Road recovery firms are called to vans, trucks and trailers that lie beside a motorway, often beyond the barrier. They need a three-axle recovery semi-trailer with its own crane, a lift at the tail for towing a casualty by its axle, a winch, and lockers for the crew's gear in a store that can be lifted off. Any tractor in the fleet brings it. The tractor is then often needed elsewhere, so the trailer must lift and winch uncoupled, with its own power.

It works in rain, at night and on salted roads, on about 200 call-outs a year, with a few lifts each time. Between them it is greased by hand in an ordinary yard.

The maker is a steel fabricator that builds trailers to order. It can get no weldable plate above 355 MPa yield strength, and its gear hobs stop at module 6.

| Target or limit | Value |
|---|---|
| Volume | 4 a year |
| Works cost | €380,000 each |
| Width on the road | 2550 mm, lamps not counted |
| Height on the road | 4000 mm |
| Overall length | 11 m |
| Mass, ready for work | 16 t |
| Crane | 1600 kg at 12 m from its slewing axis, all round |
| Towing lift | 6800 kg, reaching 2.5 m behind the tail |
| Winch | 200 kN on the first layer of rope |
| Coupling | 50.8 mm kingpin to ISO 337, fifth wheel 1150 mm high |
| Wheels | the fleet's 385/65 R22.5 |
| Tractor's lines | air ISO 1728, lights ISO 12098, ABS ISO 7638, 24 V |

The designer's answer:

The crane sets the frame. 1600 kg at 12 m is 15.7 kN × 12 m = 188 kNm at the slewing axis, and I estimate about 300 kNm with the booms' own weight. The tail must lift 66.7 kN well behind the last axle. Both have to fold into 2550 × 4000 mm.

**Where the crane stands**

At the tail, the crane would be close to the casualty, but its weight would sit behind the axles and lift the kingpin. I put it on the gooseneck, 5.4 m ahead of the tailboard. At 12 m it still reaches 6.6 m behind the trailer, and folded over the neck it adds no length.

A straight telescopic boom is simpler. With six slides of 1550 mm it ends 11.8 m from the slewing axis, just short, and it cannot dip its tip behind a barrier. So I fold the boom: an inner boom of 2640 mm, then an outer boom with the six slides, 13.9 m from that axis in all. The outer boom lies 540 mm to the right of the inner one and folds back beside it.

Each sliding section is a hexagon of two folded ridges and two flat webs. The ridges' flanks give the acetal pads sloping seats that also centre the section. Six cylinders stand outside, three of 80 mm bore and three of 70. Oil passes on through their hollow rods, and flow dividers run all stages out together, so one draw wire measures the length. The weakest gives 68 kN. Friction asks most of the first slide: at full reach its pads, 0.61 m apart, carry about 860 kN together. At a friction of 0.1 that takes 86 of its cylinder's 110 kN; at 0.15 it would stick, so that cylinder must grow, or the limiter must bar sliding at full load.

The shoulder works through a toggle. A 220 mm cylinder at 300 bar pushes 1140 kN. With the boom level its lever is 0.37 m, so it gives about 420 kNm; the load asks 15.7 × 12.8 = 200, and I estimate 320 with the booms. At 80° the lever falls to 0.27 m and the moment to 311 kNm, but the booms' weight then hangs closer in. The elbow has a 250 mm cylinder and a second toggle: 1473 kN × 0.2 m = 295 kNm with the booms in line, against an estimated 225. With the outer boom level and right out at the end of a steep inner boom I estimate 260, but the lever has then grown to about 0.35 m.

**Turning and standing**

The column stands on a hollow spindle in two bronze bushes. One rack would give 231 kN × 0.132 m = 30 kNm and push the spindle sideways. Two racks on opposite sides give 61 kNm, and their side loads cancel. At a friction of 0.1 the bushes, 0.5 m apart under 300 kNm, take 15 of those 61, which leaves 3.8 kN sideways at 12 m. The racks turn the column 400°, which is enough, because the hoses rise through the spindle and could not follow endless turning. The teeth are module 12, beyond the hobs, so they are milled gap by gap; at four a year that is bearable.

A single stage of outrigger would put the jack 2.535 m from the centreline. Two stages put it at 3.885 m. Right and left beams have tunnels of their own, one ahead of the other, so each can use the trailer's whole width. They slide unloaded, on 20 kN cylinders. A jack gives 153 kN at 135 bar, against an estimated 110.

The jacks stand only 0.44 m ahead of the slewing axis, too little for a full load over the neck when the store is off. So a leg stands under each neck beam, 0.51 m further ahead and 2.45 m behind the kingpin, clear of a tractor's tail. The legs are wound by hand, since the valve bank has no service left. If the outrigger beams gave way so far that the jacks bore nothing, the two legs would carry about 170 kN together; each can stand 250.

**Getting a tow lift past the wheels**

Through axles would cross the space that the towing lift needs. I hang each wheel on its own trailing arm instead, outside two girders 1380 mm apart, and the lift runs in the open tunnel between them. Arms, brakes and the 385 tyres take the rest of the width. At the hub's rated 44 kN a strut carries 44 × 638/463 = 61 kN, and gives 90 kN at 180 bar. For work the body sinks onto shoes under its rear posts.

Two box stages slide out of a tilting cradle, 2 × 1350 mm. At full reach the load lies 4.53 m from the tilt axis: 302 kNm. Two 125 mm cylinders at 280 bar give 379 kNm at their shortest lever, which leaves 77 for the lift's own weight. The middle stage sees 66.7 kN × 3.175 m over a section modulus of 1.09 million mm³, or 194 MPa. Drawing it in under load, the pads of that stage carry 858 kN together; at a friction of 0.15 that is 129 kN, and the cylinder pulls 177. The folding head has 21 kNm, which only has to lift the head and crossbar; under load its heel lies against a stop.

The winch goes into the lift-off store with the lockers. A 90 mm centring pin takes its pull, 200 kN over 6360 mm², or 31 MPa in shear. A second pin keeps the store from turning, and two spring bolts lock it down.

**Steel, bought parts and lines**

Four trailers a year at this cost pay for no dies or casting patterns. The structure is S355 plate, laser-cut and flame-cut, with sawn hollow sections, nearly all welded. A cast trailing arm would need a pattern; mine is a 200 × 100 × 10 section with holes for its pivot and axle. Panels are S235 sheet, pivot pins 42CrMo4 and bushes bronze with grease nipples, which suits a few slow lifts a day. Seats are bored after welding. I make the slew cylinders with their racks, and buy the other cylinders, hubs with brakes, struts, neck legs, winch, kingpin, valves and power pack.

The pump gives 76 l/min. At 300 bar that is 38 kW, so a 45 kW diesel drives it, in the right front pod, with the batteries in the left. Hoses go from the valve console up the spindle and column, and hang in a slack loop at the elbow. Spring reels pay out those of the jacks and the folding head. One controller in a sealed case reads the sensors over CAN. If a lever moves a spool in a way the load limiter forbids, it opens the dump valve.

**Putting it together**

Girders, neck and deck frame are welded first. Then come the power pack, wheel arms, towing lift, wheels and planks. The crane base is bored, its beams go in through their mouths, and eight M30 bolts clamp it round the neck beams. Racks, column, inner boom and outer boom follow, and the store comes last. In service an outrigger beam comes out through its mouth again, and a bolted end plate gives room for a spanner at the jack's hoses. Side pads lie on shims, which take up what welding does to the boxes.

**Check against the brief**

The model that follows doesn't yet have the winch's lower relief setting or the other changes named below, which hold up its release.

- Volume: met; nothing needs a die or a casting pattern.
- Cost: not costed; bought parts and hours have yet to be summed against the €380,000. Flat-cut plate, sawn sections and bought hydraulics serve it.
- Width: 2550 mm over door hinges, latches and jack feet as drawn, with nothing left for welding tolerance; all must come in before release. The stalk lamps stand further out.
- Height: met, 3.96 m at ride height, with the inner boom folded 30° down over the neck.
- Length: met, 9.92 m.
- Mass: missed. I estimate 18.5 t, to be weighed; walls sized for S355 are the price of the steel we can get. There is no cheap way to shed 2.5 t, so I ask the buyer: can the fleet take it?
- Crane: reach and slewing are met; the lift, and sliding the boom under full load, are to be tested. Over the neck, with the store on, I estimate tipping at 2.31 t on the jacks alone. With it off that falls to 1.62 t, or 18.7 t·m at 11.56 m. The neck legs add 16.5 t × 0.51 m = 8.4 t·m, and 27.1 t·m at 11.05 m is 2.45 t. Each leg has a load sensor: with the store off, the limiter allows 1.6 t within 45° of the neck only while both legs bear on the ground, and otherwise 1.2 t. With the beams in, the limiter allows 0.5 t.
- Towing lift: reach met, 2.78 m. It lifts 6800 kg there standing still, but tows that only drawn in. At full reach 6800 kg would take 66.7 × 4.88/6.7 = 49 kN off the kingpin, against 22 drawn in, so towing there is held to 4 t: missed. Pressure sensors on the tilt cylinders and a draw wire along the stages tell the controller load and reach. It allows more there only with the body on its shoes, and keeps the body down under such a load. Towing 6800 kg would take 49 − 29 = 20 kN of ballast over the kingpin, 2 t more mass that would also help the crane tip the trailer forward, so I ask the buyer: is 4 t enough?
- Winch: pull met, 200 kN on the first layer, falling to about 115 on the outermost. But 22 mm rope of grade 1960 breaks at about 338 kN, only 1.7 times the full pull, so a stronger rope, with its hook, is still to be chosen. The top of that pull is more than the tyres will hold, so the trailer must be anchored. A 40 mm eye ahead of each girder takes a chain with a 12 t shackle, at 100 kN each; should one chain hang slack, the other's eye sees 200 kN over 2880 mm², or 69 MPa, beside its hole. Its shackle is rated for only 118 kN, so both chains must be drawn tight before a full pull. Until a bridle shares the load between them, that hazard stays open. For work unchained the winch needs a lower relief setting, to be found by test on a wet road with the first layer of rope.
- Coupling: met; the rubbing plate stands at 1157 mm at ride height.
- Wheels and tractor's lines: met, with six 385/65 R22.5 and ISO 1728, 12098 and 7638 connections at 24 V.
- Night: missed uncoupled. The work lamps hang on the tractor's light socket and must be fed from the trailer's battery.
- Rain and salt: paint, zinc and an IP67 controller case serve it; protection inside the box sections isn't specified yet.
- Life: not shown. The crane sees perhaps 1000 lifts a year, but the road shakes arms, neck and towing lift far more often; the fatigue of their welds has to be worked out.

design.py (build123d, millimetres) builds the pieces and their assembly, and ends with product, the parts list, where each made piece names the folder of its shop programs. Its other words: bodies: what moves as one, the first standing still; joins: how the copies of a body hold; joints: a tree, each at 0 in the pose drawn; stops: copies that meet at the end of a range; loops: pins that close a linkage; couples: gears, screws, belts and cables; cables: drawn only; order: each copy with the way it comes from, and how far; show: about six seconds of the product at work; carries: the load of its use; yearly: how many are made in a year; spec: the ratings, loads, sizes and flows of such a product; drives: what moves each axis; tools: tool points with their payload; tolerances: datums, sizes and fits that matter, by piece. Part 1 of 8:

FILE: design.py
"""Three-axle recovery semi-trailer with a knuckle-boom crane, outriggers, an underlift and a lift-off locker module.

x points to the trailer's right, y forward from the tailboard, z up from the road.
"""

import math
from collections import namedtuple
from functools import cache

from build123d import *


# ---------------------------------------------------------------- sizes

# Lower body
HALF, SILL, BODY_TOP, DECK = 1264, 80, 1400, 1540  # hinges and latches stand out 11 more, to the legal width
DECK_LENGTH, BODY_LENGTH, NOSE_CHAMFER = 3720, 5400, 200
SKIN, ROOF_T, WEB, BULKHEAD = 4, 6, 8, 8  # plate thicknesses
WEB_X = 690  # inner face of the side girders
CHORD, CHORD_LOW, CHORD_WALL = 120, 100, 6
POD_X = WEB_X + WEB + CHORD
SKIRT_X = HALF - SKIN
POST, POST_Y = 160, 110
GIRDER_Y = POST_Y + POST
RACK_STEPS, RACK_PITCH, RACK_WIDTH, RACK_Z = 8, 105, 100, 300
POST_GUIDE, POST_GUIDE_Z = 80, (450, 880)
LEFT_POD_TOP = 960
RAIL_W, RAIL_H = 80, DECK - BODY_TOP
MEMBER, MEMBER_LENGTH = 100, 2 * (HALF - RAIL_W)
MEMBER_Y = 130, 1640, 2820, 3590
ANCHOR_BEAM, ANCHOR_BEAM_Y = 160, 840
PLANK_W, PLANK_T, PLANK_PITCH = 193, 40, 197
PLANK_X = [(k - 5.5) * PLANK_PITCH for k in range(12)]
HATCH_Y0, HATCH_Y1, HATCH_W = MEMBER_Y[1] + MEMBER / 2, MEMBER_Y[2] - MEMBER / 2, 1180
HATCH_T, CENTRING_Y, CENTRING_D, CENTRING_H = 8, 2230, 90, 300
HORN_Y, HORN_T, HORN_PLAY, LOCK_Z, LOCK_D, LOCK_BITE, LOCK_THROW = HATCH_Y0 + 110, 60, 2, DECK + 85, 30, 40, 45
STEADY_X, STEADY_D, STEADY_H = PLANK_X[6], 80, 110  # a second pin, under the winch, keeps the module from turning
GUIDE_AT, GUIDE_W, GUIDE_H, GUIDE_T = (1000, 3960), 300, 900, 10
RECESS_X0, RECESS_X1, RECESS_Z0, RECESS_Z1, RECESS_DEPTH = 860, 1245, 290, 790, 70
TAIL_LAMPS, TAIL_LAMP_Z = (1015, 1165), 705
TOW_SOCKETS = (1050, 560), (920, 540), (920, 440)
POD_BOX_AT, NECK_BOX_AT = (1215, 300), (-110, 1010)  # junction boxes under the roofs and on the rear yoke
LEAD_DROP_Y = 110  # leads come down close behind the lamp recesses, clear of the rear tyres
SIDE_MARKERS, SIDE_MARKER_Z, STALK_AT = (180, 2890), 1270, (45, 235)
STUD, MARKER_STUD, LAMP_PLATE = 8, 4, 8  # lamps and sensors stand on one stud, in a plate as thick as it
BUTTON = 22  # IEC 60947-5-1 panel hole, tapped M22x1
PORT, PORT_REACH, PORT_BORE = 22, 20, 14  # couplings and sockets stand on a hollow M22x1.5 stud (ISO 1728)

# Running gear: 385/65 R22.5 tyres on 22.5 x 11.75 rims, ten M22 studs on a 335 circle, 281 centre bore (ISO 4107)
TYRE_R, TYRE_W, TRACK, AXLE_PITCH, FIRST_AXLE = 536, 385, 2100, 1360, 740
AXLES = [FIRST_AXLE + k * AXLE_PITCH for k in range(3)]
BEAD_R, BEAD_GRIP, STUD_CIRCLE, STUDS, HUB_BORE, DISC_AT, DISC_T = 286, 6, 335, 10, 281, 60, 14
ARCH_BACK, ARCH_TOP, ARCH_FRONT = 580, 1020, 690
ARM_PIVOT, ARM_PIN = (620, 370), 60  # the pivot lies ahead of its wheel
ARM_X, ARM_W, ARM_H, ARM_WALL, ARM_END, ARM_CAP_T = 760, 100, 200, 10, 78, 6  # a hollow section, which runs on past pivot and stub axle
ARM_TUBE, ARM_TUBE_X, ARM_BOSS_T, HANGER_X, HANGER_T, STUB_D = 124, 700, 20, 1220, 20, 120
BULKHEAD_AHEAD = 740
STRUT_ALONG, STRUT_AHEAD, STRUT_CLOSED = 440, 400, 555  # a strut's foot from the arm's pivot, its head from the wheel, and pin to pin
STRUT_PIN, STRUT_EYE, CLEVIS_H, CLEVIS_LUG, CROSS_PIN = 40, 42, 60, 20, (8, 70)
ARM_RANGE = -16, 5.5  # the body sinks 60 onto the rear shoes; at ride height, -9 degrees, it is 100 up, with 78 of rebound left

# Gooseneck and headboard
NECK_HALF, NECK_W, NECK_H, NECK_TOP, NECK_Y0, NECK_Y1, NECK_BEVEL = 500, 160, 200, 1270, 3770, 9620, 55
NECK_PLATE, PLATFORM_T, PLATFORM_Y1, YOKE_T, YOKE_Y = 4, 12, 6300, 20, (3800, 5270)
PLATFORM = NECK_TOP + PLATFORM_T
OPENING_X, OPENING_W, OPENINGS = 205, 230, ((8540, 640), (7780, 380), (7440, 200))  # middle and length
NECK_TIES, NECK_TIE_T = (6900, 7565, 8130, 9250), 6
RUBBING_Y0, RUBBING_Y1, RUBBING_T, KINGPIN_Y = 8150, 9450, 12, 8800
KINGPIN_CIRCLE, KINGPIN_FLANGE, KINGPIN_SEAT, KINGPIN_PLATE, KINGPIN_RIB = 150, (190, 12), 22, (260, 45), (70, 12)
HEAD_Y, HEAD_H, HEAD_BOW, HEAD_BOW_R, HEAD_NOTCH = 9400, 610, 640, 2300, (390, 240, 170)
HEAD_Z = NECK_TOP + NECK_PLATE
FRONT_MARKER_AT = 100, 55  # along the bow from its end, and up
HEAD_LAMP_AT, COUPLINGS, LIGHT_SOCKET_AT = (1170, 28), ((-325, 245), (325, 245)), (0, 60)
ABS_SOCKET_AT = 600, 150  # under the headboard
LEG_X, LEG_STROKE, LEG_OUT = 590, 450, 300
LEG_BOLT_X, LEG_BOLT_Z, YOKE_LOW, BRACE, BRACE_AT = 50, (560, 780, 1000), (700, 420), 50, (465, 620)  # a brace at 45 degrees takes a leg's drag up into the neck beam
LEG_BOLTS = [(s * LEG_BOLT_X, z) for z in LEG_BOLT_Z for s in (1, -1)]
NECK_LEG_Y = 6350  # a leg wound by hand stands under each neck beam, clear of a tractor's tail
CHAIN_EYE_AT, CHAIN_EYE_T, CHAIN_EYE_R, CHAIN_HOLE = (5460, 1160), 40, 55, 38  # for a 12 t shackle with a 35 pin
RIDE_VALVE_AT, RIDE_VALVE = (150, 1005), (80, 45)  # on the rear yoke

# Power and control
PACK_AT, PACK_FEET, BATTERY_AT, BATTERY_FEET = (1030, 4680), (240, 640), (-1030, 4680), 420
POD_FLOOR = SILL + CHORD_LOW
TANK_AT, TANK_W, TANK_L, TANK_H, TANK_T, TANK_FEET = (-300, 4230), 440, 780, 650, 3, (300, 830)
SHIELD, SHIELD_L, SHIELD_T = ((1150, 1100), (850, 1100), (850, 760)), 420, 2  # between the exhaust and the hoses
COOLER_AT, COOLER_BOLTS = (545, 4890), (60, 200)
AIR_TANK_Y, AIR_TANK_Z, AIR_TANK_FEET = 3080, 1130, 400
CONSOLE_X0, CONSOLE_X1, CONSOLE_Z0, CONSOLE_Z1, CONSOLE_Y, CONSOLE_L, CONSOLE_T = 880, 1200, 1530, 2050, 4750, 590, 4
LEVERS, LEVER_PITCH, LEVER_Z, VALVE_X, VALVE_FEET = 8, 55, 1760, 1060, 400
SPOOL_SENSOR, SPOOL_SENSOR_X, MODULE_SWITCH, SWITCH_L, MODULE_SWITCH_AT = 12, 15, 18, 50, (400, 2340)  # the limiter sees each spool, and whether the module is on
DISPLAY_AT, STOP_AT, LEFT_STOP_AT = (-150, 1890), (60, 1890), (-1180, 4320)
BOARD_L, BOARD_W, BOARD_T, BOARD_HOLES, BOARD_UP, BOARD_SEAT = 240, 120, 1.6, (228, 108), 42, 12
CASE_L, CASE_W, CASE_H, CASE_T, CASE_LID, CASE_SCREWS, CASE_Z = 280, 230, 100, 4, 10, (262, 212), 1905  # the board's sealed case
GLAND, GLAND_PITCH, GLAND_OUT, GLAND_PLUGS = 20, 32, 38, ("J4", "J5", "J6", "J7", "J2", "J3", "J1", "J8")
PLUGS = {"J1": (98, 45), "J2": (66, 45), "J3": (42, 45), "J4": (-80, 45), "J5": (-74, -48), "J6": (-8, -48), "J7": (58, -48), "J8": (103, -48)}

# Nested box beams of outriggers and underlift, each welded from two flanges and two webs, from the outermost inward
Beam = namedtuple("Beam", "long short length flange web")
BEAM_STROKE, BEAM_STEP, TAIL_RECESS, TAIL_SCREW, MOUTH_SLANT = 1350, 95, 20, (16, 45), 24
OUTRIGGER = Beam(463, 179, 2340, 15, 8), Beam(420, 150, 2340, 25, 8), Beam(357, 121, 2240, 20, 6)
UNDERLIFT = Beam(438, 260, 2130, 12, 10), Beam(405, 223, 2100, 12, 10), Beam(372, 186, 1985, 12, 10)
Push = namedtuple("Push", "cylinder offset head bolts gland_screw rod_bolt ports pipe plate screws way")
PUSH = {OUTRIGGER: Push((50, 60, 30, BEAM_STROKE), 65, 80, 58, (10, 50), (20, 55, 46), 56, 10, 30, (-30,), (-125, 12)),  # the inner cylinders, their screws and pipes, and the tail plates
        UNDERLIFT: Push((100, 120, 50, BEAM_STROKE), 88, 140, 96, (20, 70), (30, 70, 60), 96, 12, 40, (), (0, 50))}
ROD_BOLT_HEAD, ROD_BOLT_PORT, NEST_WAY, REEL_D, REEL_W, JACK_REEL_AT, FOLD_REEL_AT = 50, 42, 44, 280, 80, 1850, (178, -150)
BEAM_SENSOR_AT, BEAM_WIRE_AT = (135, -28), (135, 12)  # on a tunnel's tail plate
REACH_SENSOR_AT, REACH_WIRE_AT = (-150, 15), (-150, 55)  # on the keel's tail plate
PAD_T, BEAM_PAD_T, PAD_PLAY, BEAM_PAD_L, PEG_D, PEG_SUNK = 5, 6, 0.5, 100, 20, 1.5  # acetal pads between all sliding sections, whose tracks are greased by brush
PAD_SHIM_T, PAD_SHIM_HOLE = 2, PEG_D + 0.5  # a side pad lies on a pack of shims, 0 to 4.5 thick, which sets its play whatever the welding leaves
POCKET_END, POCKET_SIDE, POCKET_WEAR, POCKET_PLAY = 15, 6, 2, 0.2  # a pad that slides under load lies in a welded frame and stands so far above it; the others have a peg
PADS = {OUTRIGGER: (105, (55, 245, 160, 160)), UNDERLIFT: (75, (75, 75, 75, 75))}  # distance from the tail, and from the mouth on top, floor and webs
PAD_STAGGER, UNDERLIFT_PAD_W, UNDERLIFT_PAD_AT, PEG_WAY = 55, 120, 118, 26  # pads that must pass each other as a beam goes in lie so far from the middle
OUTRIGGER_BAR, UNDERLIFT_BAR = (150, 90, 40), (400, 60, 50)  # across a mouth's loaded wall: width, length, thickness
OUTRIGGER_Y = 5927.5, 5748.5  # right, left
OUTRIGGER_OUT = (1350, 1350), (420, 0)  # how far each stage stands out
JACK_IN, JACK_BOLTS, JACK_SPIGOT, JACK_STROKE, JACK_OUT, FOOT_D, FOOT_H = 75, 110, 70, 700, 300, 180, 70
END_PLATE_T, END_BOLT, JACK_SENSOR_Z = 6, (8, 20), 270

# Crane base and slew drive
SLEW_Y, BASE_T = 5400, 20
BASE_TOP = PLATFORM + BASE_T
OUTRIGGER_Z = BASE_TOP + OUTRIGGER[0].long / 2
HOUSING_X, HOUSING_T, HOUSING_Y0, HOUSING_Y1, HOUSING_TOP, SEAT = 200, 25, 5145, 5655, 1800, 60
TIE_BOLT, TIE_BOLT_L, TIE_BAR_W, TIE_BAR_H, TIE_CLAMP_T = 30, 420, 80, 100, 40  # tie bolts each side of the neck beams hold the base down
TIE_X, TIE_SPAN = NECK_HALF - NECK_W / 2, NECK_W + 40
TIE_Y = HOUSING_Y0 - TIE_BAR_W / 2, OUTRIGGER_Y[0] + (OUTRIGGER[0].short + TIE_BAR_W) / 2
TIE_BOLT_X = [s * TIE_X + t * TIE_SPAN / 2 for s in (1, -1) for t in (1, -1)]
BASE_BOLTS = [(x, y) for y in TIE_Y for x in TIE_BOLT_X]
MODULE, TEETH, SHIFT, BACKLASH, ROOT_FILLET, PINION_Z, PINION_W, SLEW_RANGE = 12, 22, 0.25, 0.8, 4, 1680, 120, 200
PITCH_R = MODULE * TEETH / 2
ROOT_R, TIP_R = PITCH_R + (SHIFT - 1.25) * MODULE, PITCH_R + (SHIFT + 1) * MODULE
RACK_W, RACK_T, RACK_L, RACK_TEETH = 120, 65, 1324, 29
RACK_Y = PITCH_R + (SHIFT - 1) * MODULE + RACK_T / 2
RACK_TRAVEL = math.radians(SLEW_RANGE) * PITCH_R
SLEW_BORE, SLEW_TUBE, PISTON_L, SLEW_FLANGE_T, SLEW_CAP_T, SLEW_VALVE = 140, 155, 70, 25, 25, (70, 45)
SLEW_TUBE_L = math.ceil(RACK_L / 2 + PISTON_L + RACK_TRAVEL) - HOUSING_X - HOUSING_T
SLEW_BOLTS = [(y, z) for y in (-205, 0, 205) for z in (-95, 95)]
SLEW_DOWEL, SLEW_DOWELS = (16, 40), ((-75, 90), (75, 90))
ENCODER_Z, ENCODER_THREAD, CODE_RING = 1500, 24, (244, 20)
UPPER_JOURNAL, LOWER_JOURNAL, JOURNAL_PLAY, SPINDLE_SHAFT, SPINDLE_BORE, NECK_FILLETS, THRUST_T, SPINDLE_BOLTS = 295, 190, 0.2, 225, 100, (3, 25), 8, 140
WASHER_D, WASHER_BORE, SPOT_FACE, BUSH_LEDGE, BUSH_DOWEL = 420, 301, 2, (298, 6), (20, 120)  # the thrust washer lies between two milled faces, and the upper bush between it and a ledge
SPINDLE_SPIGOT, SPINDLE_FLOAT, SHIM_T, OIL_SEAL_AT, OIL_SEAL_GROOVE = 285, 0.5, 3, 55, (181.6, 6.6)  # O-ring 180 x 5, squeezed 16%: the groove's diameter and width
SPIGOT_LEAD, CLAMP_HOLE, SEAT_CLAMPS, FOOT_CLAMPS = 2, 8, (486, 360), (360, 360)  # upper seat and column foot are screwed down through these holes to be milled; the foot's drain the column
OIL_PLUG, FILLER_AT, DRAIN_AT = (24, 14), (120, 1720), (-190, 20)  # racks, slippers and pinion run in oil up to the filler; DIN 908 plugs M24x1.5
COVER, COVER_WINDOW, COVER_Z, COVER_BOLT, COVER_PITCH = (200, 170, 8), (140, 110), 1460, (8, 20), (85, 140)  # hand holes for the slippers
BASE_HALF, BASE_WAIST, TUNNEL_RIB, BOOM_REST_AT, BOOM_REST, BEAM_VALVE_AT, BEAM_VALVE = 600, 260, (70, 300, 15), (-590, 5945), (90, 140, 20), ((-850, 5860), (850, 5750)), (90, 60, 55)
FOOT_Z, FOOT_T = HOUSING_TOP + SEAT + THRUST_T - 2 * SPOT_FACE, 80

# Column, in the crane's plane: aft and up from the shoulder pin
SHOULDER_Y, SHOULDER_Z, SHOULDER_ANGLE, SHOULDER_RANGE = 6175, 3680, 25, (-45, 80)  # lower than this, the boom would lie on its own cylinder
COLUMN_X, COLUMN_T = 200, 15
COLUMN_FOOT = FOOT_Z + FOOT_T - SHOULDER_Z
COLUMN_BACK, COLUMN_WEB = ((335, COLUMN_FOOT), (-145, -190)), ((610, COLUMN_FOOT), (95, -300))
LIFT_BASE, ROCKER_AT, SHOULDER_KNEE, SIGNAL_AT = (860, -1610), (-60, -175), (450, 0), (120, -440)
HAND_HOLE_AT, HAND_HOLE = (690, -1660), 70
PIVOT_PIN, MAIN_PIN, KNEE_PIN, ROCKER_SEAT, LINK_T, ELBOW_LINK_T, ROCKER_T, LINK_WAIST = 80, 100, 120, 70, 80, 50, 30, 50  # no bush turns under more than about 50 MPa
BOSS_X, BOSS_D, LINK_BOSS_D, SHOULDER_BOSS_D, ROCKER_TUBE_D = 255, 140, 160, 150, 130

# Inner boom: along it and up from the shoulder pin
BOOM_L, BOOM_X, BOOM_T, BOOM_BACK_T, ARM_WEB_X, ARM_WEB_T = 2640, 228, 15, 12, 203, 10
BOOM_BACK, BOOM_CHIN, BOOM_BELLY = ((0, 150), (405, 435), (2575, 225)), (340, -45), ((540, 42), (2540, -67))
ARM_WEB_START, ARM_FLANGE_START, ARM_FLANGE_H = 220, 425, 45
LIFT_LINK_AT, ELBOW_BASE, ELBOW_ROCKER_AT, TILT_SENSOR_AT = (320, 120), (515, 280), (2415, 120), (1300, 200)

# Outer boom: along it and up from the elbow pin
OUTER_ANGLE, ELBOW_RANGE = 1.3, (-172, 3)  # above the level; from the line of the inner boom
CHEEK_X, CHEEK_T, ELBOW_LINK_AT, ELBOW_ROCKER, ELBOW_ROCKER_T, ELBOW_LINK = 150, 30, (285, 10), 580, 40, 500
ROCKER_EYES, ROCKER_SHANK, ROCKER_BLEND, HUB_D, LINK_TUBE_D = (95, 115), 55, 85, 170, 160  # the elbow rocker's radii at hub and knee, and half its width between
KNUCKLE_TONGUE, KNUCKLE_S0, KNUCKLE_S1, KNUCKLE_LOW, KNUCKLE_HIGH, KNUCKLE_T = 425, 520, 1500, 60, 225, 20
OUTER_X, OUTER_RISE, OUTER_TAIL = 540, 85, -560
DOUBLER_T, DOUBLER_Z0, DOUBLER_Z1 = 15, 900, 2390  # on the outer boom's web, where the knuckle holds it
HEX_HALF, HEX_APEX, HEX_ROOF, HEX_BEND = 166, 262, 35, 20
HEX_RIDGES, HEX_WEBS = (10, 10, 8, 8, 6, 5, 4), (10, 8, 6, 5, 5, 4, 4)
DIAPHRAGM_Z, DIAPHRAGM_T = 86, 8  # in each extension's tail, under its pads
STAGES, STAGE_L, STAGE_STEP, STAGE_STROKE, STAGE_OUT, TIP_NOSE = 6, 2450, 110, 1550, 760, 200
COLLAR_T, COLLAR_RIM, EAR_R, EAR_NECK, EAR_ROOT = 50, 26, 55, 100, 200
PAD_L, PAD_FROM, GUIDE_PAD_W, PAD_BEND, PEG_X, PEG_Z = 150, 61, 52, 16, 30, 45  # widths are taken down the flank from the apex
POCKET_L = PAD_L + 2 * POCKET_END
STAGE_CYLINDERS = (-200, 235), (-95, 300), (100, 295), (-100, 415), (-205, 355), (30, 370)  # right of and above the boom's axis
STAGE_BOLTS, STAGE_HEAD, STAGE_SCREW = 80, 112, (16, 70)
DIVIDER_ANGLE, DIVIDER_BACK, DIVIDER = 60, 20, (28, 35)  # a flow divider in each barrel's head but the last makes all stages run out alike
TRAY_X, TRAY_Z, TRAY_W, TRAY_H, TRAY_L, TRAY_BRACKETS = 250, (60, -90, -40, 10), 70, 40, 2300, (350, 1200, 2000)
BOOM_PLUG_Z, BOOM_PLUG_T, REEL_X, REEL_R = 70, 8, 60, 85  # the plate in the outer boom's tail, with the length reel

# Locker module
MODULE_Y, MODULE_L, MODULE_TOP, LOCKER_X, LOCKER_T = 1860, 3620, 2450, 715, 2
MODULE_Y0, MODULE_Y1, MODULE_HALF = MODULE_Y - MODULE_L / 2, MODULE_Y + MODULE_L / 2, HALF - 4
SILL_W, SILL_H = 80, 120
HORN_X = LOCKER_X - SILL_W - HORN_PLAY
MODULE_FLOOR = DECK + SILL_H
DOOR_PITCH, DOOR_W, DOOR_Z0, DOOR_Z1, DOOR_T, DOOR_LAP, LATCH_IN = 650, 610, 1595, 2385, 2, 15, 90
DOOR_Y = [MODULE_Y + (k - 2) * DOOR_PITCH for k in range(5)]
POD_DOOR_Y, POD_DOOR_W, POD_DOOR_Z = 4680, 900, ((200, 1330), (200, 900))
TREAD_Z, TREAD_T, TREAD_L, TREAD_PITCH, TREAD_SCREWS = 2346, 4, 1206, 80, (1260, 1146)
ROOF_BEAM, JOIST, JOIST_PITCH, KICK_H = 60, 40, 380, 98
TREAD_HOLE, TREAD_WASHER = 8, (18, 6.4, 1.6)  # wide holes take up what the welded roof is out, under large washers ISO 7093
LUG_X, LUG_Z, LUG_OUT = 595, TREAD_Z - 45, 45
FAIRLEAD_X, FAIRLEAD_POST, FAIRLEAD_Z, HAWSE_D = 525, 140, 1980, 60
HAWSE_Z = MODULE_FLOOR + HAWSE_D / 2
WINCH_Y, WINCH_Z, WINCH_FEET, ROPE_D, ROPE_COIL = ANCHOR_BEAM_Y, 1980, (900, 320), 22, 430
ROLLER_Y, ROLLER_Z, ROLLER_D, ROLLER_HALF, ROLLER_AXLE = 400, 1830, 200, 400, 70  # the rope leaves over this roller and between two upright ones
SIDE_ROLLER_AT, SIDE_ROLLER_D, SIDE_ROLLER_H, SIDE_ROLLER_LUG = (480, 215), 160, 300, 20

# Pins and bushes
PIN_PLAY, KEEPER_T, KEEPER_BOLT, BUSH_WALL, BUSH_PRESS, BUSH_FLANGE, BUSH_RIM, WELD_FIT = 0.1, 8, (16, 35), 5, 0.09, 3, 15, 0.2
FLANGED_BUSHES = {PIVOT_PIN: (90, 45), MAIN_PIN: (100, 65), KNEE_PIN: (110, 55)}  # length, and the grease groove's distance from the flange's face
GREASE_GROOVE = 8, 1.5  # round the bore of a bush, where the grease comes in: width and depth
LUG_PLAY = 0.3  # of a pin in the two lugs that hold it
PIN_FLAT, PIN_STOP = 2, (14, 40)  # a flat on a pin's head, so far outside the shank, lies against a welded stop

# Underlift
TILT_Y, TILT_Z, TILT_RANGE, TILT_TUBE, TILT_TUBE_X = 1750, 560, (-8, 22), 160, 686
KEEL_Y, KEEL_Z = 2450, 258
CRADLE_X, CRADLE_T, CRADLE_SKIN, CRADLE_Y0, CRADLE_Y1, CRADLE_TOP, WINDOW = 475, 25, 10, 50, 2000, 770, (720, 240)
CRADLE_RIBS, CRADLE_RIB_H = (420, 1920), 200
CRADLE_LIP = 700, 30, 12
CRADLE_LOW = KEEL_Z + UNDERLIFT[0].short / 2
TILT_EYE, LEVER_T, TILT_LEVER, TILT_ANCHOR, TILT_PIN = 64, 25, (1810, 1130), (1000, 1310), 50
TILT_X = CRADLE_X + CRADLE_T + LEVER_T + 1 + TILT_EYE / 2
FOLD_AT, FOLD_CRANK, FOLD_ANCHOR, FOLD_PIN, FOLD_RANGE = (175, 332), (235, 247), (650, 275), 50, (0, 90)
FORK_X, FORK_T, HEAD_X, HEAD_T, HEAD_LOW, TONGUE_Z, TONGUE_T = 130, 30, 99, 30, 125, 192, 40
BAR_Y, BAR, BAR_L, BAR_SWING, FORK_HOLES = -80, 110, 1120, 40, (300, 400, 500)
SWIVEL_Y, BAR_HUB_X, BAR_HUB_T, BAR_HUB_FOOT, JAW_T, JAW_PLAY, HEAD_WALL_T = -40, 200, 120, 165, 25, 0.5, 20  # the crossbar's solid middle turns between the tongue and an upper jaw
BAR_HUB_Z = TONGUE_Z + TONGUE_T + BUSH_FLANGE
BAR_Z, JAW_Z = BAR_HUB_Z + BAR_HUB_T / 2, BAR_HUB_Z + BAR_HUB_T + BUSH_FLANGE + JAW_PLAY

# Hydraulic cylinders: bore, barrel, rod, stroke
LIFT_CYLINDER, ELBOW_CYLINDER, TILT_CYLINDER, FOLD_CYLINDER = (220, 250, 140, 740), (250, 285, 110, 880), (125, 145, 63, 310), (100, 115, 50, 150)
LARGE_STAGE, SMALL_STAGE, STRUT_CYLINDER = (80, 95, 40, STAGE_STROKE), (70, 84, 45, STAGE_STROKE), (80, 95, 50, 180)
LARGE_STAGES = 3
STAGE_SIZES = (LARGE_STAGE,) * LARGE_STAGES + (SMALL_STAGE,) * (STAGES - LARGE_STAGES)

NIPPLE, NIPPLE_PITCH, NIPPLE_TAP, GREASE_HOLE = 10, 1, 12, 6  # DIN 71412 grease nipples M10x1
SENSOR_PORT, SENSOR_REACH, SENSOR_L = 14, 11, 34  # pressure sensors in ISO 6149 ports M14x1.5
CLEAR = {3: 3.4, 4: 4.5, 6: 6.6, 8: 9, 10: 11, 12: 13.5, 14: 15.5, 16: 17.5, 20: 22, 24: 26, 30: 33}  # ISO 273 holes
PITCH = {3: 0.5, 4: 0.7, 6: 1, 8: 1.25, 10: 1.5, 12: 1.75, 14: 2, 16: 2, 20: 2.5, 24: 3, 30: 3.5}
HOSE_WAY, WIRE_WAY = 70, 30

# ---------------------------------------------------------------- geometry and places

UP, DOWN, RIGHT, LEFT, FORE, AFT = (Vector(v) for v in ((0, 0, 1), (0, 0, -1), (1, 0, 0), (-1, 0, 0), (0, 1, 0), (0, -1, 0)))


def tan(degrees):
    return math.tan(math.radians(degrees))


def cos(degrees):
    return math.cos(math.radians(degrees))


def polar(radius, degrees):
    return radius * cos(degrees), radius * cos(degrees - 90)


def heading(a, b):
    return math.degrees(math.atan2(b[1] - a[1], b[0] - a[0]))


def swung(point, degrees, about=(0, 0)):
    x, y = polar(math.hypot(*point), heading((0, 0), point) + degrees)
    return about[0] + x, about[1] + y


def on_line(a, b, x):
    return a[1] + (b[1] - a[1]) * (x - a[0]) / (b[0] - a[0])


def knee(a, b, reach_a, reach_b):
    """Where two links from a and b meet, on the right of the way from a to b."""
    span = math.dist(a, b)
    return swung((reach_a, 0), heading(a, b) - math.degrees(math.acos((reach_a**2 + span**2 - reach_b**2) / (2 * reach_a * span))), a)


def corners(width, length):
    return [(sx * width / 2, sy * length / 2) for sx in (1, -1) for sy in (1, -1)]


def side(x, y=0, z=0):
    """A place whose X and Y are the trailer's y and z, and whose Z points to the right."""
    return Location(Plane((x, y, z), FORE, RIGHT))


def across(y, x=0, z=0):
    """A place whose X and Y are the trailer's x and z, and whose Z points aft."""
    return Location(Plane((x, y, z), RIGHT, AFT))


def reflected(v):
    return Vector(-v.X, v.Y, v.Z)


def pair(place, length):
    """A place on the right and its mirror image, for a piece that is alike from Z = 0 to length."""
    p = Plane(place)
    return [place, Location(Plane(reflected(p.origin + p.z_dir * length), reflected(p.x_dir), -reflected(p.z_dir)))]


def twins(place):
    """A place on the right and its mirror image, for a piece that is symmetric in its Y."""
    p = Plane(place)
    return [place, Location(Plane(reflected(p.origin), reflected(p.x_dir), reflected(p.z_dir)))]


def between(frame, a, b):
    """The place in a frame at a, with X toward b."""
    return frame * Pos(*a) * Rot(0, 0, heading(a, b))


def flanks(frame, x, t):
    """Right and left places of plates that stand x from the crane's plane."""
    return [frame * Pos(0, 0, -x - t), frame * Pos(0, 0, x)]


def spot(frame, *point):
    return (frame * Pos(*point)).position


def listed(vector):
    return [round(v, 6) + 0.0 for v in vector]


FLIP, Z_ALONG_X = Rot(180, 0, 0), Rot(0, 90, 0)

# Frames of the crane: X along the link, Y up, Z to the trailer's left
COLUMN = Location(Plane((0, SHOULDER_Y, SHOULDER_Z), AFT, LEFT))
INNER = COLUMN * Rot(0, 0, SHOULDER_ANGLE)
ELBOW_BEND = OUTER_ANGLE - SHOULDER_ANGLE
OUTER = INNER * Pos(BOOM_L, 0) * Rot(0, 0, ELBOW_BEND)
LIFT_LINK_TOP = swung(LIFT_LINK_AT, SHOULDER_ANGLE)
ELBOW_LINK_TOP = swung(ELBOW_LINK_AT, ELBOW_BEND, (BOOM_L, 0))
ELBOW_KNEE = knee(ELBOW_ROCKER_AT, ELBOW_LINK_TOP, ELBOW_ROCKER, ELBOW_LINK)
LIFT_CLOSED, ELBOW_CLOSED, TILT_CLOSED, FOLD_CLOSED = 1240, 1378, 745, 412  # pin to pin

# Frames of the boom sections: at the tail, X to the trailer's right, Y up, Z toward the tip
STAGE = [OUTER * Pos(OUTER_TAIL + k * (STAGE_STEP + STAGE_OUT), OUTER_RISE, -OUTER_X) * Z_ALONG_X for k in range(STAGES + 1)]

# Frames of the nested beams: at the tail, X along the long side, Z toward the mouth
TUNNELS = [Location(Plane((-way.X * OUTRIGGER[0].length / 2, y, OUTRIGGER_Z), UP, way)) for way, y in zip((RIGHT, LEFT), OUTRIGGER_Y)]
NESTS = [[tail * Pos(0, 0, k * BEAM_STEP + sum(out[:k])) for k in range(3)] for tail, out in zip((*TUNNELS, across(KEEL_Y, 0, KEEL_Z)), (*OUTRIGGER_OUT, (0, 0)))]
STAGE_END_Y = KEEL_Y - 2 * BEAM_STEP - UNDERLIFT[2].length
JACKS = [Pos(spot(nest[2], -OUTRIGGER[2].long / 2, 0, OUTRIGGER[2].length - JACK_IN)) * Rot(0, 0, turn) for nest, turn in zip(NESTS, (0, 180))]
JACK_TOP = OUTRIGGER_Z - OUTRIGGER[2].long / 2

WHEELS = [place for y in AXLES for place in twins(side(TRACK / 2, y, TYRE_R))]

# ---------------------------------------------------------------- sketches and features


def rounded(shape, radii):
    """A sketch with its corners (x, y, r) rounded."""
    with BuildSketch() as sketch:
        add(shape)
        for x, y, radius in radii:
            fillet(sketch.vertices().sort_by_distance((x, y, 0))[0], radius)
    return sketch.sketch


def outline(points):
    """A closed sketch through (x, y) corners; (x, y, r) rounds that corner."""
    with BuildSketch() as sketch:
        Polygon(*[p[:2] for p in points], align=None)
    return rounded(sketch.sketch, [p for p in points if len(p) > 2])


def symmetric(points):
    """The corners of a right half, and their mirror image."""
    return [*points, *[(-p[0], *p[1:]) for p in reversed(points) if p[0]]]


def wrapped(circles):
    """A closed sketch drawn anticlockwise round (x, y, r) circles and through (x, y) corners."""
    circles = [(*c, 0)[:3] for c in circles]
    runs = []
    for a, b in zip(circles, circles[1:] + circles[:1]):
        normal = heading(a, b) - math.degrees(math.acos((a[2] - b[2]) / math.dist(a[:2], b[:2])))
        runs.append((swung((a[2], 0), normal, a), swung((b[2], 0), normal, b), normal))
    with BuildSketch() as sketch:
        with BuildLine():
            for circle, before, run in zip(circles, runs[-1:] + runs, runs):
                if circle[2]:
                    ThreePointArc(before[1], swung((circle[2], 0), before[2] + (run[2] - before[2]) % 360 / 2, circle), run[0])
                Line(run[0], run[1])
        make_face()
    return sketch.sketch


@cache
def rectangle(x0, x1, y0, y1, r=0):
    with BuildSketch() as sketch:
        with Locations(((x0 + x1) / 2, (y0 + y1) / 2)):
            Rectangle(x1 - x0, y1 - y0)
        if r:
            fillet(sketch.vertices(), r)
    return sketch.sketch


def disc(d):
    with BuildSketch() as sketch:
        Circle(d / 2)
    return sketch.sketch


def plate(shape, t, holes=(), windows=()):
    """A flat piece on Z = 0 with round holes (x, y, d) and windows (x, y, width, height, corner radius)."""
    with BuildPart() as part:
        with BuildSketch():
            add(shape)
            for d in dict.fromkeys(hole[2] for hole in holes):
                with Locations(*[hole[:2] for hole in holes if hole[2] == d]):
                    Circle(d / 2, mode=Mode.SUBTRACT)
            for x, y, width, height, r in windows:
                with Locations((x, y)):
                    RectangleRounded(width, height, r, mode=Mode.SUBTRACT)
        extrude(amount=t)
    return part.part


def shifted(points, by):
    """An open line of corners moved to its left."""
    ways = [heading(a, b) for a, b in zip(points, points[1:])]
    turns = [(b - a + 180) % 360 - 180 for a, b in zip(ways[:1] + ways, ways + ways[-1:])]
    return [swung((0, by / cos(turn / 2)), way + turn / 2, p) for p, way, turn in zip(points, ways[:1] + ways, turns)], turns


def fold_section(points, t, r):
    """The section of a folded sheet: its metal lies left of the line, and r is the inner radius of its bends."""
    inner, turns = shifted(points, t)
    right = [(*p, r + t * (turn > 0)) if turn else p for p, turn in zip(points, turns)]
    left = [(*p, r + t * (turn < 0)) if turn else p for p, turn in zip(inner, turns)]
    return outline(right + left[::-1])


def drilled(solid, holes):
    """Holes (place, d, depth), each going down the -Z of its place."""
    with BuildPart() as part:
        add(solid)
        for size in dict.fromkeys(hole[1:] for hole in holes):
            with Locations(*[hole[0] for hole in holes if hole[1:] == size]):
                Cylinder(size[0] / 2, size[1], align=(Align.CENTER, Align.CENTER, Align.MAX), mode=Mode.SUBTRACT)
    return part.part


def facing(point, normal):
    return Location(Plane(point, z_dir=normal))


def folded(points, t, r, length, holes=(), windows=()):
    """A sheet folded along Z, with holes (place, d) and windows (place, width, height, corner radius) through one wall."""
    with BuildPart() as part:
        extrude(fold_section(points, t, r), amount=length, dir=UP)
        if windows:
            add([place * Pos(0, 0, -t) * plate(rectangle(-w / 2, w / 2, -h / 2, h / 2, radius), t) for place, w, h, radius in windows], mode=Mode.SUBTRACT)
    return drilled(part.part, [(place, d, t) for place, d in holes])


def box_tube(w, h, wall, length, start=0, end=0):
    """A hollow section along Z, w wide in X; start and end mitre it across X."""
    with BuildPart() as part:
        with BuildSketch(Plane.XY.offset(-w)):
            RectangleRounded(w, h, 2 * wall)
            RectangleRounded(w - 2 * wall, h - 2 * wall, wall, mode=Mode.SUBTRACT)
        extrude(amount=length + 2 * w)
        split(bisect_by=Plane((0, 0, 0), z_dir=(-tan(start), 0, 1)), keep=Keep.TOP)
        split(bisect_by=Plane((0, 0, length), z_dir=(-tan(end), 0, 1)), keep=Keep.BOTTOM)
    return part.part


def turned(profile):
    """A round piece about Z from its (r, z) section."""
    with BuildPart() as part:
        with BuildSketch(Plane.XZ):
            add(outline(profile))
        revolve(axis=Axis.Z)
    return part.part


def sleeve(d, bore, length, lead=0):
    """A round tube along Z; lead chamfers both mouths."""
    inside = [(bore / 2 + lead, length), (bore / 2, length - lead), (bore / 2, lead), (bore / 2 + lead, 0)] if lead else [(bore / 2, length), (bore / 2, 0)]
    return turned([(d / 2, 0), (d / 2, length), *inside])


def tap_depth(size, reach):
    """Depth of a blind hole that takes a screw so far in."""
    return math.ceil(reach + 5 * PITCH[size])


def unit(blocks=(), rounds=(), holes=()):
    """The outside of a bought unit: blocks (x0, x1, y0, y1, z0, z1, corner radius), rounds (place, d, length) and holes (place, d, depth)."""
    with BuildPart() as part:
        for x0, x1, y0, y1, z0, z1, r in blocks:
            with BuildSketch(Plane.XY.offset(z0)):
                add(rectangle(x0, x1, y0, y1, r))
            extrude(amount=z1 - z0)
        for place, d, length in rounds:
            with Locations(place):
                Cylinder(d / 2, length, align=(Align.CENTER, Align.CENTER, Align.MIN))
    return drilled(part.part, holes)


# ---------------------------------------------------------------- standard parts

HEXAGON = {6: (10, 4, 5.2), 8: (13, 5.3, 6.8), 10: (16, 6.4, 8.4), 12: (18, 7.5, 10.8), 14: (21, 8.8, 12.8), 16: (24, 10, 14.8), 20: (30, 12.5, 18), 24: (36, 15, 21.5), 30: (46, 18.7, 30)}  # flats, head, nut
SOCKET = {3: (5.5, 2.5), 4: (7, 3), 10: (16, 8), 16: (24, 14), 20: (30, 17)}  # head, key


def hex_bolt(size, length, flats, head):
    with BuildPart() as part:
        with BuildSketch():
            RegularPolygon(flats / 2, 6, major_radius=False)
        extrude(amount=head)
        Cylinder(size / 2, length, align=(Align.CENTER, Align.CENTER, Align.MAX))
    return part.part


@cache
def make_hex_bolt(size, length):
    return hex_bolt(size, length, *HEXAGON[size][:2])


@cache
def make_dowel(d, length):
    r, lead = d / 2, d / 10
    return turned([(0, 0), (r - lead, 0), (r, lead), (r, length - lead), (r - lead, length), (0, length)])


@cache
def make_nut(size):
    with BuildPart() as part:
        with BuildSketch():
            RegularPolygon(HEXAGON[size][0] / 2, 6, major_radius=False)
            Circle(size / 2, mode=Mode.SUBTRACT)
        extrude(amount=HEXAGON[size][2])
    return part.part


def socket_screw(profile, key, top, depth):
    with BuildPart() as part:
        add(turned(profile))
        with BuildSketch(Plane.XY.offset(top)):
            RegularPolygon(key / 2, 6, major_radius=False)
        extrude(amount=-depth, mode=Mode.SUBTRACT)
    return part.part


@cache
def make_cap_screw(size, length):
    head, key = SOCKET[size]
    return socket_screw([(0, -length), (size / 2, -length), (size / 2, 0), (head / 2, 0), (head / 2, size), (0, size)], key, size, 0.55 * size)


@cache
def make_sunk_screw(size, length):
    return socket_screw([(0, -length), (size / 2, -length), (size / 2, -0.62 * size), (1.12 * size, 0), (0, 0)], 0.6 * size, 0, 0.4 * size)


def countersunk(solid, places, size, depth):
    """Clearance holes with the cone of an ISO 10642 head."""
    with BuildPart() as part:
        add(solid)
        with Locations(*places):
            CounterSinkHole(CLEAR[size] / 2, 1.12 * size, depth, 90)
    return part.part


# ---------------------------------------------------------------- pins, bushes and bosses


def keeper_hole(place):
    size, length = KEEPER_BOLT
    return place, size, tap_depth(size, length - KEEPER_T)


def pin(d, grip, flat=False):
    """A pivot pin with its head under Z = 0, a lead-in, and a tapped end for the keeper. A flat on the head's +X side keeps it from turning."""
    r, head = (d - PIN_PLAY) / 2, d / 2 + 10
    with BuildPart() as part:
        add(turned([(0, -KEEPER_T), (head - 1, -KEEPER_T), (head, 1 - KEEPER_T), (head, 0), (r, 0), (r, grip - 3), (r - 1, grip), (0, grip)]))
        if flat:
            split(bisect_by=Plane.YZ.offset(d / 2 + PIN_FLAT), keep=Keep.BOTTOM)
    return drilled(part.part, [keeper_hole(Pos(0, 0, grip))])


def make_pin_stop():
    return plate(rectangle(0, PIN_STOP[0], -PIN_STOP[1] / 2, PIN_STOP[1] / 2), KEEPER_T)


def greased(solid, places, depth):
    """Threads for grease nipples, whose core holes lead on to a bearing."""
    return drilled(solid, [(place, *size) for size in ((NIPPLE, NIPPLE_TAP), (NIPPLE - NIPPLE_PITCH, depth)) for place in places])


def shouldered_pin(d, span):
    """A pin from Z = 0 to span, with a seat at each end on which a keeper draws a rocker against the shoulder."""
    r, seat = (d - PIN_PLAY) / 2, (ROCKER_SEAT - PIN_PLAY) / 2
    end = [(0, -ROCKER_T), (seat - 1, -ROCKER_T), (seat, 3 - ROCKER_T), (seat, 0), (r - 1, 0), (r, 3)]
    return drilled(turned(end + [(x, span - z) for x, z in reversed(end)]), [keeper_hole(Pos(0, 0, -ROCKER_T) * FLIP), keeper_hole(Pos(0, 0, span + ROCKER_T))])


def keeper(d):
    return plate(disc(d + 20), KEEPER_T, [(0, 0, CLEAR[KEEPER_BOLT[0]])])


def grease_hole(solid, d, z):
    """Through a bush's wall, on its +X side."""
    return drilled(solid, [(facing((d / 2 + 20, 0, z), RIGHT), GREASE_HOLE, 25)])


def grease_groove(solid, d, z):
    """Round a bush's bore, with the hole that feeds it."""
    width, depth = GREASE_GROOVE
    return grease_hole(drilled(solid, [(Pos(0, 0, z + width / 2), d + 2 * depth, width)]), d, z)


def bush(d, length, wall=BUSH_WALL, flange=0):
    r, outer = d / 2, (d + BUSH_PRESS) / 2 + wall
    foot = [(r + BUSH_RIM, 0), (r + BUSH_RIM, flange), (outer, flange)] if flange else [(outer - 1, 0), (outer, 1)]
    return turned([(r + 1, 0), *foot, (outer, length - 1), (outer - 1, length), (r + 1, length), (r, length - 1), (r, 1)])


def link(length, t, *eyes):
    """A toggle link along X, with two eyes (radius, bore)."""
    (r0, bore0), (r1, bore1) = eyes
    shape = wrapped([(0, 0, r0), (length / 2, -LINK_WAIST), (length, 0, r1), (length / 2, LINK_WAIST)])
    return plate(shape, t, [(0, 0, bore0), (length, 0, bore1)])


def link_nipples(length, heights):
    """On the two ends of a link, where its bushes carry nothing, each over its bush's groove."""
    return [facing((-KNEE_EYE[0], 0, heights[0]), LEFT), facing((length + KNEE_EYE[0], 0, heights[1]), RIGHT)]


def bushed_link(length, t, heights):
    return greased(link(length, t, KNEE_EYE, KNEE_EYE), link_nipples(length, heights), 30)


@cache
def make_pin_keeper_80():
    return keeper(PIVOT_PIN)


@cache
def make_pin_keeper_70():
    return keeper(ROCKER_SEAT)


@cache
def make_pin_keeper_60():
    return keeper(ARM_PIN)


@cache
def make_pin_keeper_50():
    return keeper(TILT_PIN)


@cache
def make_pin_keeper_100():
    return keeper(MAIN_PIN)


@cache
def make_pin_keeper_120():
    return keeper(KNEE_PIN)


PIVOT_BUSH_L, ARM_BUSH_L = FLANGED_BUSHES[PIVOT_PIN][0], 70


def flanged_bush(d):
    length, groove = FLANGED_BUSHES[d]
    return grease_groove(bush(d, length, flange=BUSH_FLANGE), d, groove)


@cache
def make_pivot_bush():
    return flanged_bush(PIVOT_PIN)


@cache
def make_main_bush():
    return flanged_bush(MAIN_PIN)


@cache
def make_hub_bush():
    return flanged_bush(KNEE_PIN)


@cache
def make_knee_bush():
    return grease_groove(bush(KNEE_PIN, LINK_T), KNEE_PIN, LINK_T / 2)


@cache
def make_arm_bush():
    return bush(ARM_PIN, ARM_BUSH_L, flange=BUSH_FLANGE)


def bushed_tube(d, pin_d, length, seat, nipples=(0,)):
    """A tube with a seat for a flanged bush in each end; length is taken over the flanges. Grease goes in on +X, so far from the middle."""
    r = pin_d / 2 + BUSH_WALL
    end = [(d / 2, BUSH_FLANGE), (r + 1, BUSH_FLANGE), (r, BUSH_FLANGE + 1), (r, seat + 5), (r - 1, seat + 5 + tan(20))]
    return greased(turned(end + [(x, length - z) for x, z in reversed(end)]), [facing((d / 2, 0, length / 2 + z), RIGHT) for z in nipples], d / 2)


def over_grooves(pin_d, half):
    """Where a tube's two nipples stand, from its middle."""
    return [s * (half - FLANGED_BUSHES[pin_d][1]) for s in (1, -1)]


def pivot_tube(d, pin_d, half):
    return bushed_tube(d, pin_d, 2 * half, FLANGED_BUSHES[pin_d][0], over_grooves(pin_d, half))


PEG_PRESS, PULLER = 0.06, 8


def peg(wall, pad):
    """Pressed into a wall under Z = 0 and into the pad on it, short of the pad's face; the thread takes a puller."""
    r, top = (PEG_D + PEG_PRESS) / 2, pad - PEG_SUNK
    return turned([(PULLER / 2, -wall), (r - 0.5, -wall), (r, 1 - wall), (r, top - 1), (r - 0.5, top), (PULLER / 2, top)])


@cache
def make_beam_peg():
    return peg(min(beam.web for beam in OUTRIGGER), BEAM_PAD_T)


@cache
def make_boom_peg():
    return peg(min(HEX_RIDGES), PAD_T)


def grommet(hole, t):
    """For a hole in a plate that lies from Z = 0 to t."""
    r = hole / 2
    return turned([(r - 4, -3), (r + 2, -3), (r + 2, 0), (r, 0), (r, t), (r + 2, t), (r + 2, t + 3), (r - 4, t + 3)])


# ---------------------------------------------------------------- hydraulic cylinders, bought


def eye_radius(pin_d):
    return pin_d / 2 + min(0.35 * pin_d, 28)


def sensor_ports(cylinder, pin_d):
    """For the two sides of the piston, on the end of a large barrel's holding valve."""
    return [Pos(cylinder[1] / 2 + 28, y, 1.6 * pin_d + 0.15 * cylinder[0] + 170) for y in (20, -20)]


def eye_barrel(cylinder, closed, pin_d, width, valve, rod_pin=None):
    """A barrel along Z from a cross tube on X; a large one has its holding valve on the +X side."""
    bore, d, rod, stroke = cylinder
    neck, floor, mouth = 1.6 * pin_d, 1.6 * pin_d + 0.15 * bore, closed - eye_radius(rod_pin or pin_d) - 40
    top, stem = floor + stroke + 0.4 * bore, min(0.6 * pin_d, width / 2)
    with BuildPart() as part:
        add(turned([(0, pin_d / 2 + 4), (stem, pin_d / 2 + 4), (stem, neck), (0.45 * d, neck), (d / 2, neck + 0.05 * d), (d / 2, mouth), (rod / 2 + 0.05, mouth), (rod / 2 + 0.05, top), (bore / 2, top), (bore / 2, floor), (0, floor)]))
        with Locations(Rot(0, 90, 0)):
            Cylinder(eye_radius(pin_d), width)
            Cylinder(pin_d / 2, width, mode=Mode.SUBTRACT)
        if valve:
            with Locations((d / 2 + 18, 0, floor + 110)):
                Box(50, 80, 120)
    return drilled(part.part, [(place, SENSOR_PORT, SENSOR_REACH + 3) for place in sensor_ports(cylinder, pin_d) if valve])


def eye_rod(cylinder, closed, pin_d, width, base_pin=None):
    """Piston and rod, drawn in the closed barrel's coordinates."""
    bore, _, rod, _ = cylinder
    floor, end, stem = 1.6 * (base_pin or pin_d) + 0.15 * bore, closed - pin_d / 2 - 4, min(0.4 * rod, width / 2 - 1)
    with BuildPart() as part:
        add(turned([(0, floor), (bore / 2 - 0.05, floor), (bore / 2 - 0.05, floor + 0.4 * bore), (rod / 2, floor + 0.4 * bore), (rod / 2, closed - pin_d - 6), (stem, closed - pin_d), (stem, end), (0, end)]))
        with Locations(Pos(0, 0, closed) * Rot(0, 90, 0)):
            Cylinder(eye_radius(pin_d), width)
            Cylinder(pin_d / 2, width, mode=Mode.SUBTRACT)
    return part.part


GLAND_TAP = 35


def face_barrel(cylinder, length, head, bolts, size):
    """A barrel that lies behind its gland face at Z = 0, which has two tapped holes on X."""
    bore, d, rod, stroke = cylinder
    floor = -stroke - 130
    barrel = turned([(0, -length), (d / 2 - 6, -length), (d / 2, 6 - length), (d / 2, -45), (head / 2, -40), (head / 2, 0), (rod / 2 + 0.05, 0), (rod / 2 + 0.05, -70), (bore / 2, -70), (bore / 2, floor), (0, floor)])
    return drilled(barrel, [(Pos(x, 0, 0), size, GLAND_TAP) for x in (bolts / 2, -bolts / 2)])


def face_rod(cylinder, out, size):
    """Piston and rod of such a barrel, closed; the rod ends at Z = out in a tapped hole."""
    bore, _, rod, stroke = cylinder
    floor = -stroke - 130
    solid = turned([(0, floor), (bore / 2 - 0.05, floor), (bore / 2 - 0.05, floor + 60), (rod / 2, floor + 60), (rod / 2, out), (0, out)])
    return drilled(solid, [(Pos(0, 0, out), size, 45)])


# ---------------------------------------------------------------- side girders and lower body

ARM_PIVOTS = [(y + ARM_PIVOT[0], ARM_PIVOT[1]) for y in AXLES]

BULKHEADS = [y + BULKHEAD_AHEAD for y in AXLES]
POD_Y, SKIRT_END = BULKHEADS[-1] + BULKHEAD, BODY_LENGTH - NOSE_CHAMFER - 3
BATTERY_WAY, WHEEL_WAYS = (4900, 860), [(y + 60, 1130) for y in AXLES]  # holes in the girders
TUNNEL_WAYS = *WHEEL_WAYS, BATTERY_WAY
POD_WAY = (965, 4515), (930, 4815)  # holes under the console
AIR_INLET, EXHAUST_WAY = (4470, 490, 480, 480, 120), (1160, 4252)  # the pods draw their air from the tunnel


def make_girder_web():
    holes = [(*p, ARM_PIN + LUG_PLAY) for p in ARM_PIVOTS] + [(TILT_Y, TILT_Z, PIVOT_PIN + 2)] + [(*p, HOSE_WAY) for p in TUNNEL_WAYS]
    holes += [(AIR_TANK_Y + s * AIR_TANK_FEET / 2, AIR_TANK_Z, CLEAR[12]) for s in (1, -1)]
    return plate(rectangle(GIRDER_Y, BODY_LENGTH - SKIN, SILL, BODY_TOP), WEB, holes, [AIR_INLET])


def make_top_chord():
    return box_tube(CHORD, CHORD, CHORD_WALL, BODY_LENGTH - SKIN - GIRDER_Y)


def make_bottom_chord():
    return box_tube(CHORD, CHORD_LOW, CHORD_WALL, BODY_LENGTH - SKIN - GIRDER_Y)


def make_rear_post():
    return box_tube(POST, POST, 8, BODY_TOP - SILL)


def make_post_guide():
    return box_tube(POST_GUIDE, POST_GUIDE, 4, POST_GUIDE_Z[1] - POST_GUIDE_Z[0])


def make_post_rack():
    teeth = [p for k in range(RACK_STEPS) for p in ((-40, k * RACK_PITCH), (-20, (k + 1) * RACK_PITCH))]
    return plate(outline([(0, 0), *teeth, (0, RACK_STEPS * RACK_PITCH)]), RACK_WIDTH)


def make_post_shoe():
    return plate(rectangle(-POST / 2, POST / 2, -POST / 2 - 60, POST / 2 + 160, 20), 20)


def make_lock_pin():
    return turned([(0, 0), (25, 0), (25, 30), (0, 30)])


def make_work_lamp_plate():
    return plate(rectangle(-45, 45, -45, 45, 5), LAMP_PLATE, [(0, 0, STUD)])


def make_bulkhead():
    x0, x1, top = WEB_X + WEB, POD_X, BODY_TOP - ROOF_T
    shape = outline([(x1, SILL), (SKIRT_X, SILL), (SKIRT_X, top), (x1, top), (x1, BODY_TOP - CHORD), (x0, BODY_TOP - CHORD), (x0, POD_FLOOR), (x1, POD_FLOOR)])
    return plate(shape, BULKHEAD)


def make_pivot_hanger():
    ahead = BULKHEAD_AHEAD - ARM_PIVOT[0]
    return plate(wrapped([(0, 0, 55), (ahead, -60), (ahead, 100)]), HANGER_T, [(0, 0, ARM_PIN + LUG_PLAY)])


def pod_plan(x0, y0):
    """A pod's floor or roof, out to the chamfered nose."""
    y1, cut = BODY_LENGTH - SKIN, NOSE_CHAMFER + SKIN * tan(22.5) - SKIN
    return outline([(x0, y0), (SKIRT_X, y0), (SKIRT_X, y1 - cut), (SKIRT_X - cut, y1, 8), (x0, y1)])


def make_right_roof():
    return plate(pod_plan(POD_X, SKIN), ROOF_T, [(*POD_BOX_AT, STUD)] + [(*p, 2 * HOSE_WAY) for p in POD_WAY])


def make_left_roof():
    return plate(rectangle(POD_X, SKIRT_X, SKIN, POD_Y), ROOF_T, [(*POD_BOX_AT, STUD)])


def make_left_pod_lid():
    return plate(pod_plan(WEB_X + WEB, POD_Y), SKIN, [(-LEFT_STOP_AT[0], LEFT_STOP_AT[1], BUTTON)])


def make_pod_floor():
    feet = [(PACK_AT[0] + x, PACK_AT[1] + y) for x, y in corners(*PACK_FEET)] + [(-BATTERY_AT[0], BATTERY_AT[1] + s * BATTERY_FEET / 2) for s in (1, -1)]
    return plate(pod_plan(WEB_X + WEB, POD_Y), WEB, [(*p, CLEAR[12]) for p in feet] + [(*EXHAUST_WAY, 60)])


def pod_nose(top, vents):
    """The chamfered front of a pod, with slots for the radiator's air or the battery's gas."""
    line = [(HALF, BODY_LENGTH - NOSE_CHAMFER), (HALF - NOSE_CHAMFER, BODY_LENGTH), (WEB_X, BODY_LENGTH)]
    slots = [(Location(Plane((885, BODY_LENGTH, (top - SILL) / 2 + 80 * (k - (vents - 1) / 2)), RIGHT, FORE)), 330, 50, 10) for k in range(vents)]
    return folded(line, SKIN, 8, top - SILL, windows=slots)


def make_right_pod_nose():
    return pod_nose(BODY_TOP, 13)


def make_left_pod_nose():
    return pod_nose(LEFT_POD_TOP, 1)


def skirt(front, door):
    arches = [p for y in AXLES for p in ((y - ARCH_BACK, SILL), (y - ARCH_BACK, ARCH_TOP, 220), (y + 290, ARCH_TOP, 160), (y + 540, 480, 40), (y + ARCH_FRONT, 480, 40), (y + ARCH_FRONT, SILL))]
    holes = [(y, SIDE_MARKER_Z, MARKER_STUD) for y in SIDE_MARKERS] + [(*STALK_AT, MARKER_STUD)]
    opening = (POD_DOOR_Y, sum(door) / 2, POD_DOOR_W - 2 * DOOR_LAP, door[1] - door[0] - 2 * DOOR_LAP, 10)
    return plate(outline([(0, SILL), *arches, (SKIRT_END, SILL), *front, (0, BODY_TOP)]), SKIN, holes, [opening])


def make_right_skirt():
    return skirt([(SKIRT_END, BODY_TOP)], POD_DOOR_Z[0])


def make_left_skirt():
    return skirt([(SKIRT_END, LEFT_POD_TOP), (POD_Y, LEFT_POD_TOP), (POD_Y, BODY_TOP)], POD_DOOR_Z[1])


def make_tail_panel():
    recess = ((RECESS_X0 + RECESS_X1) / 2, (RECESS_Z0 + RECESS_Z1) / 2, RECESS_X1 - RECESS_X0, RECESS_Z1 - RECESS_Z0, 8)
    return plate(rectangle(POD_X, SKIRT_X, SILL, BODY_TOP), SKIN, windows=[recess])
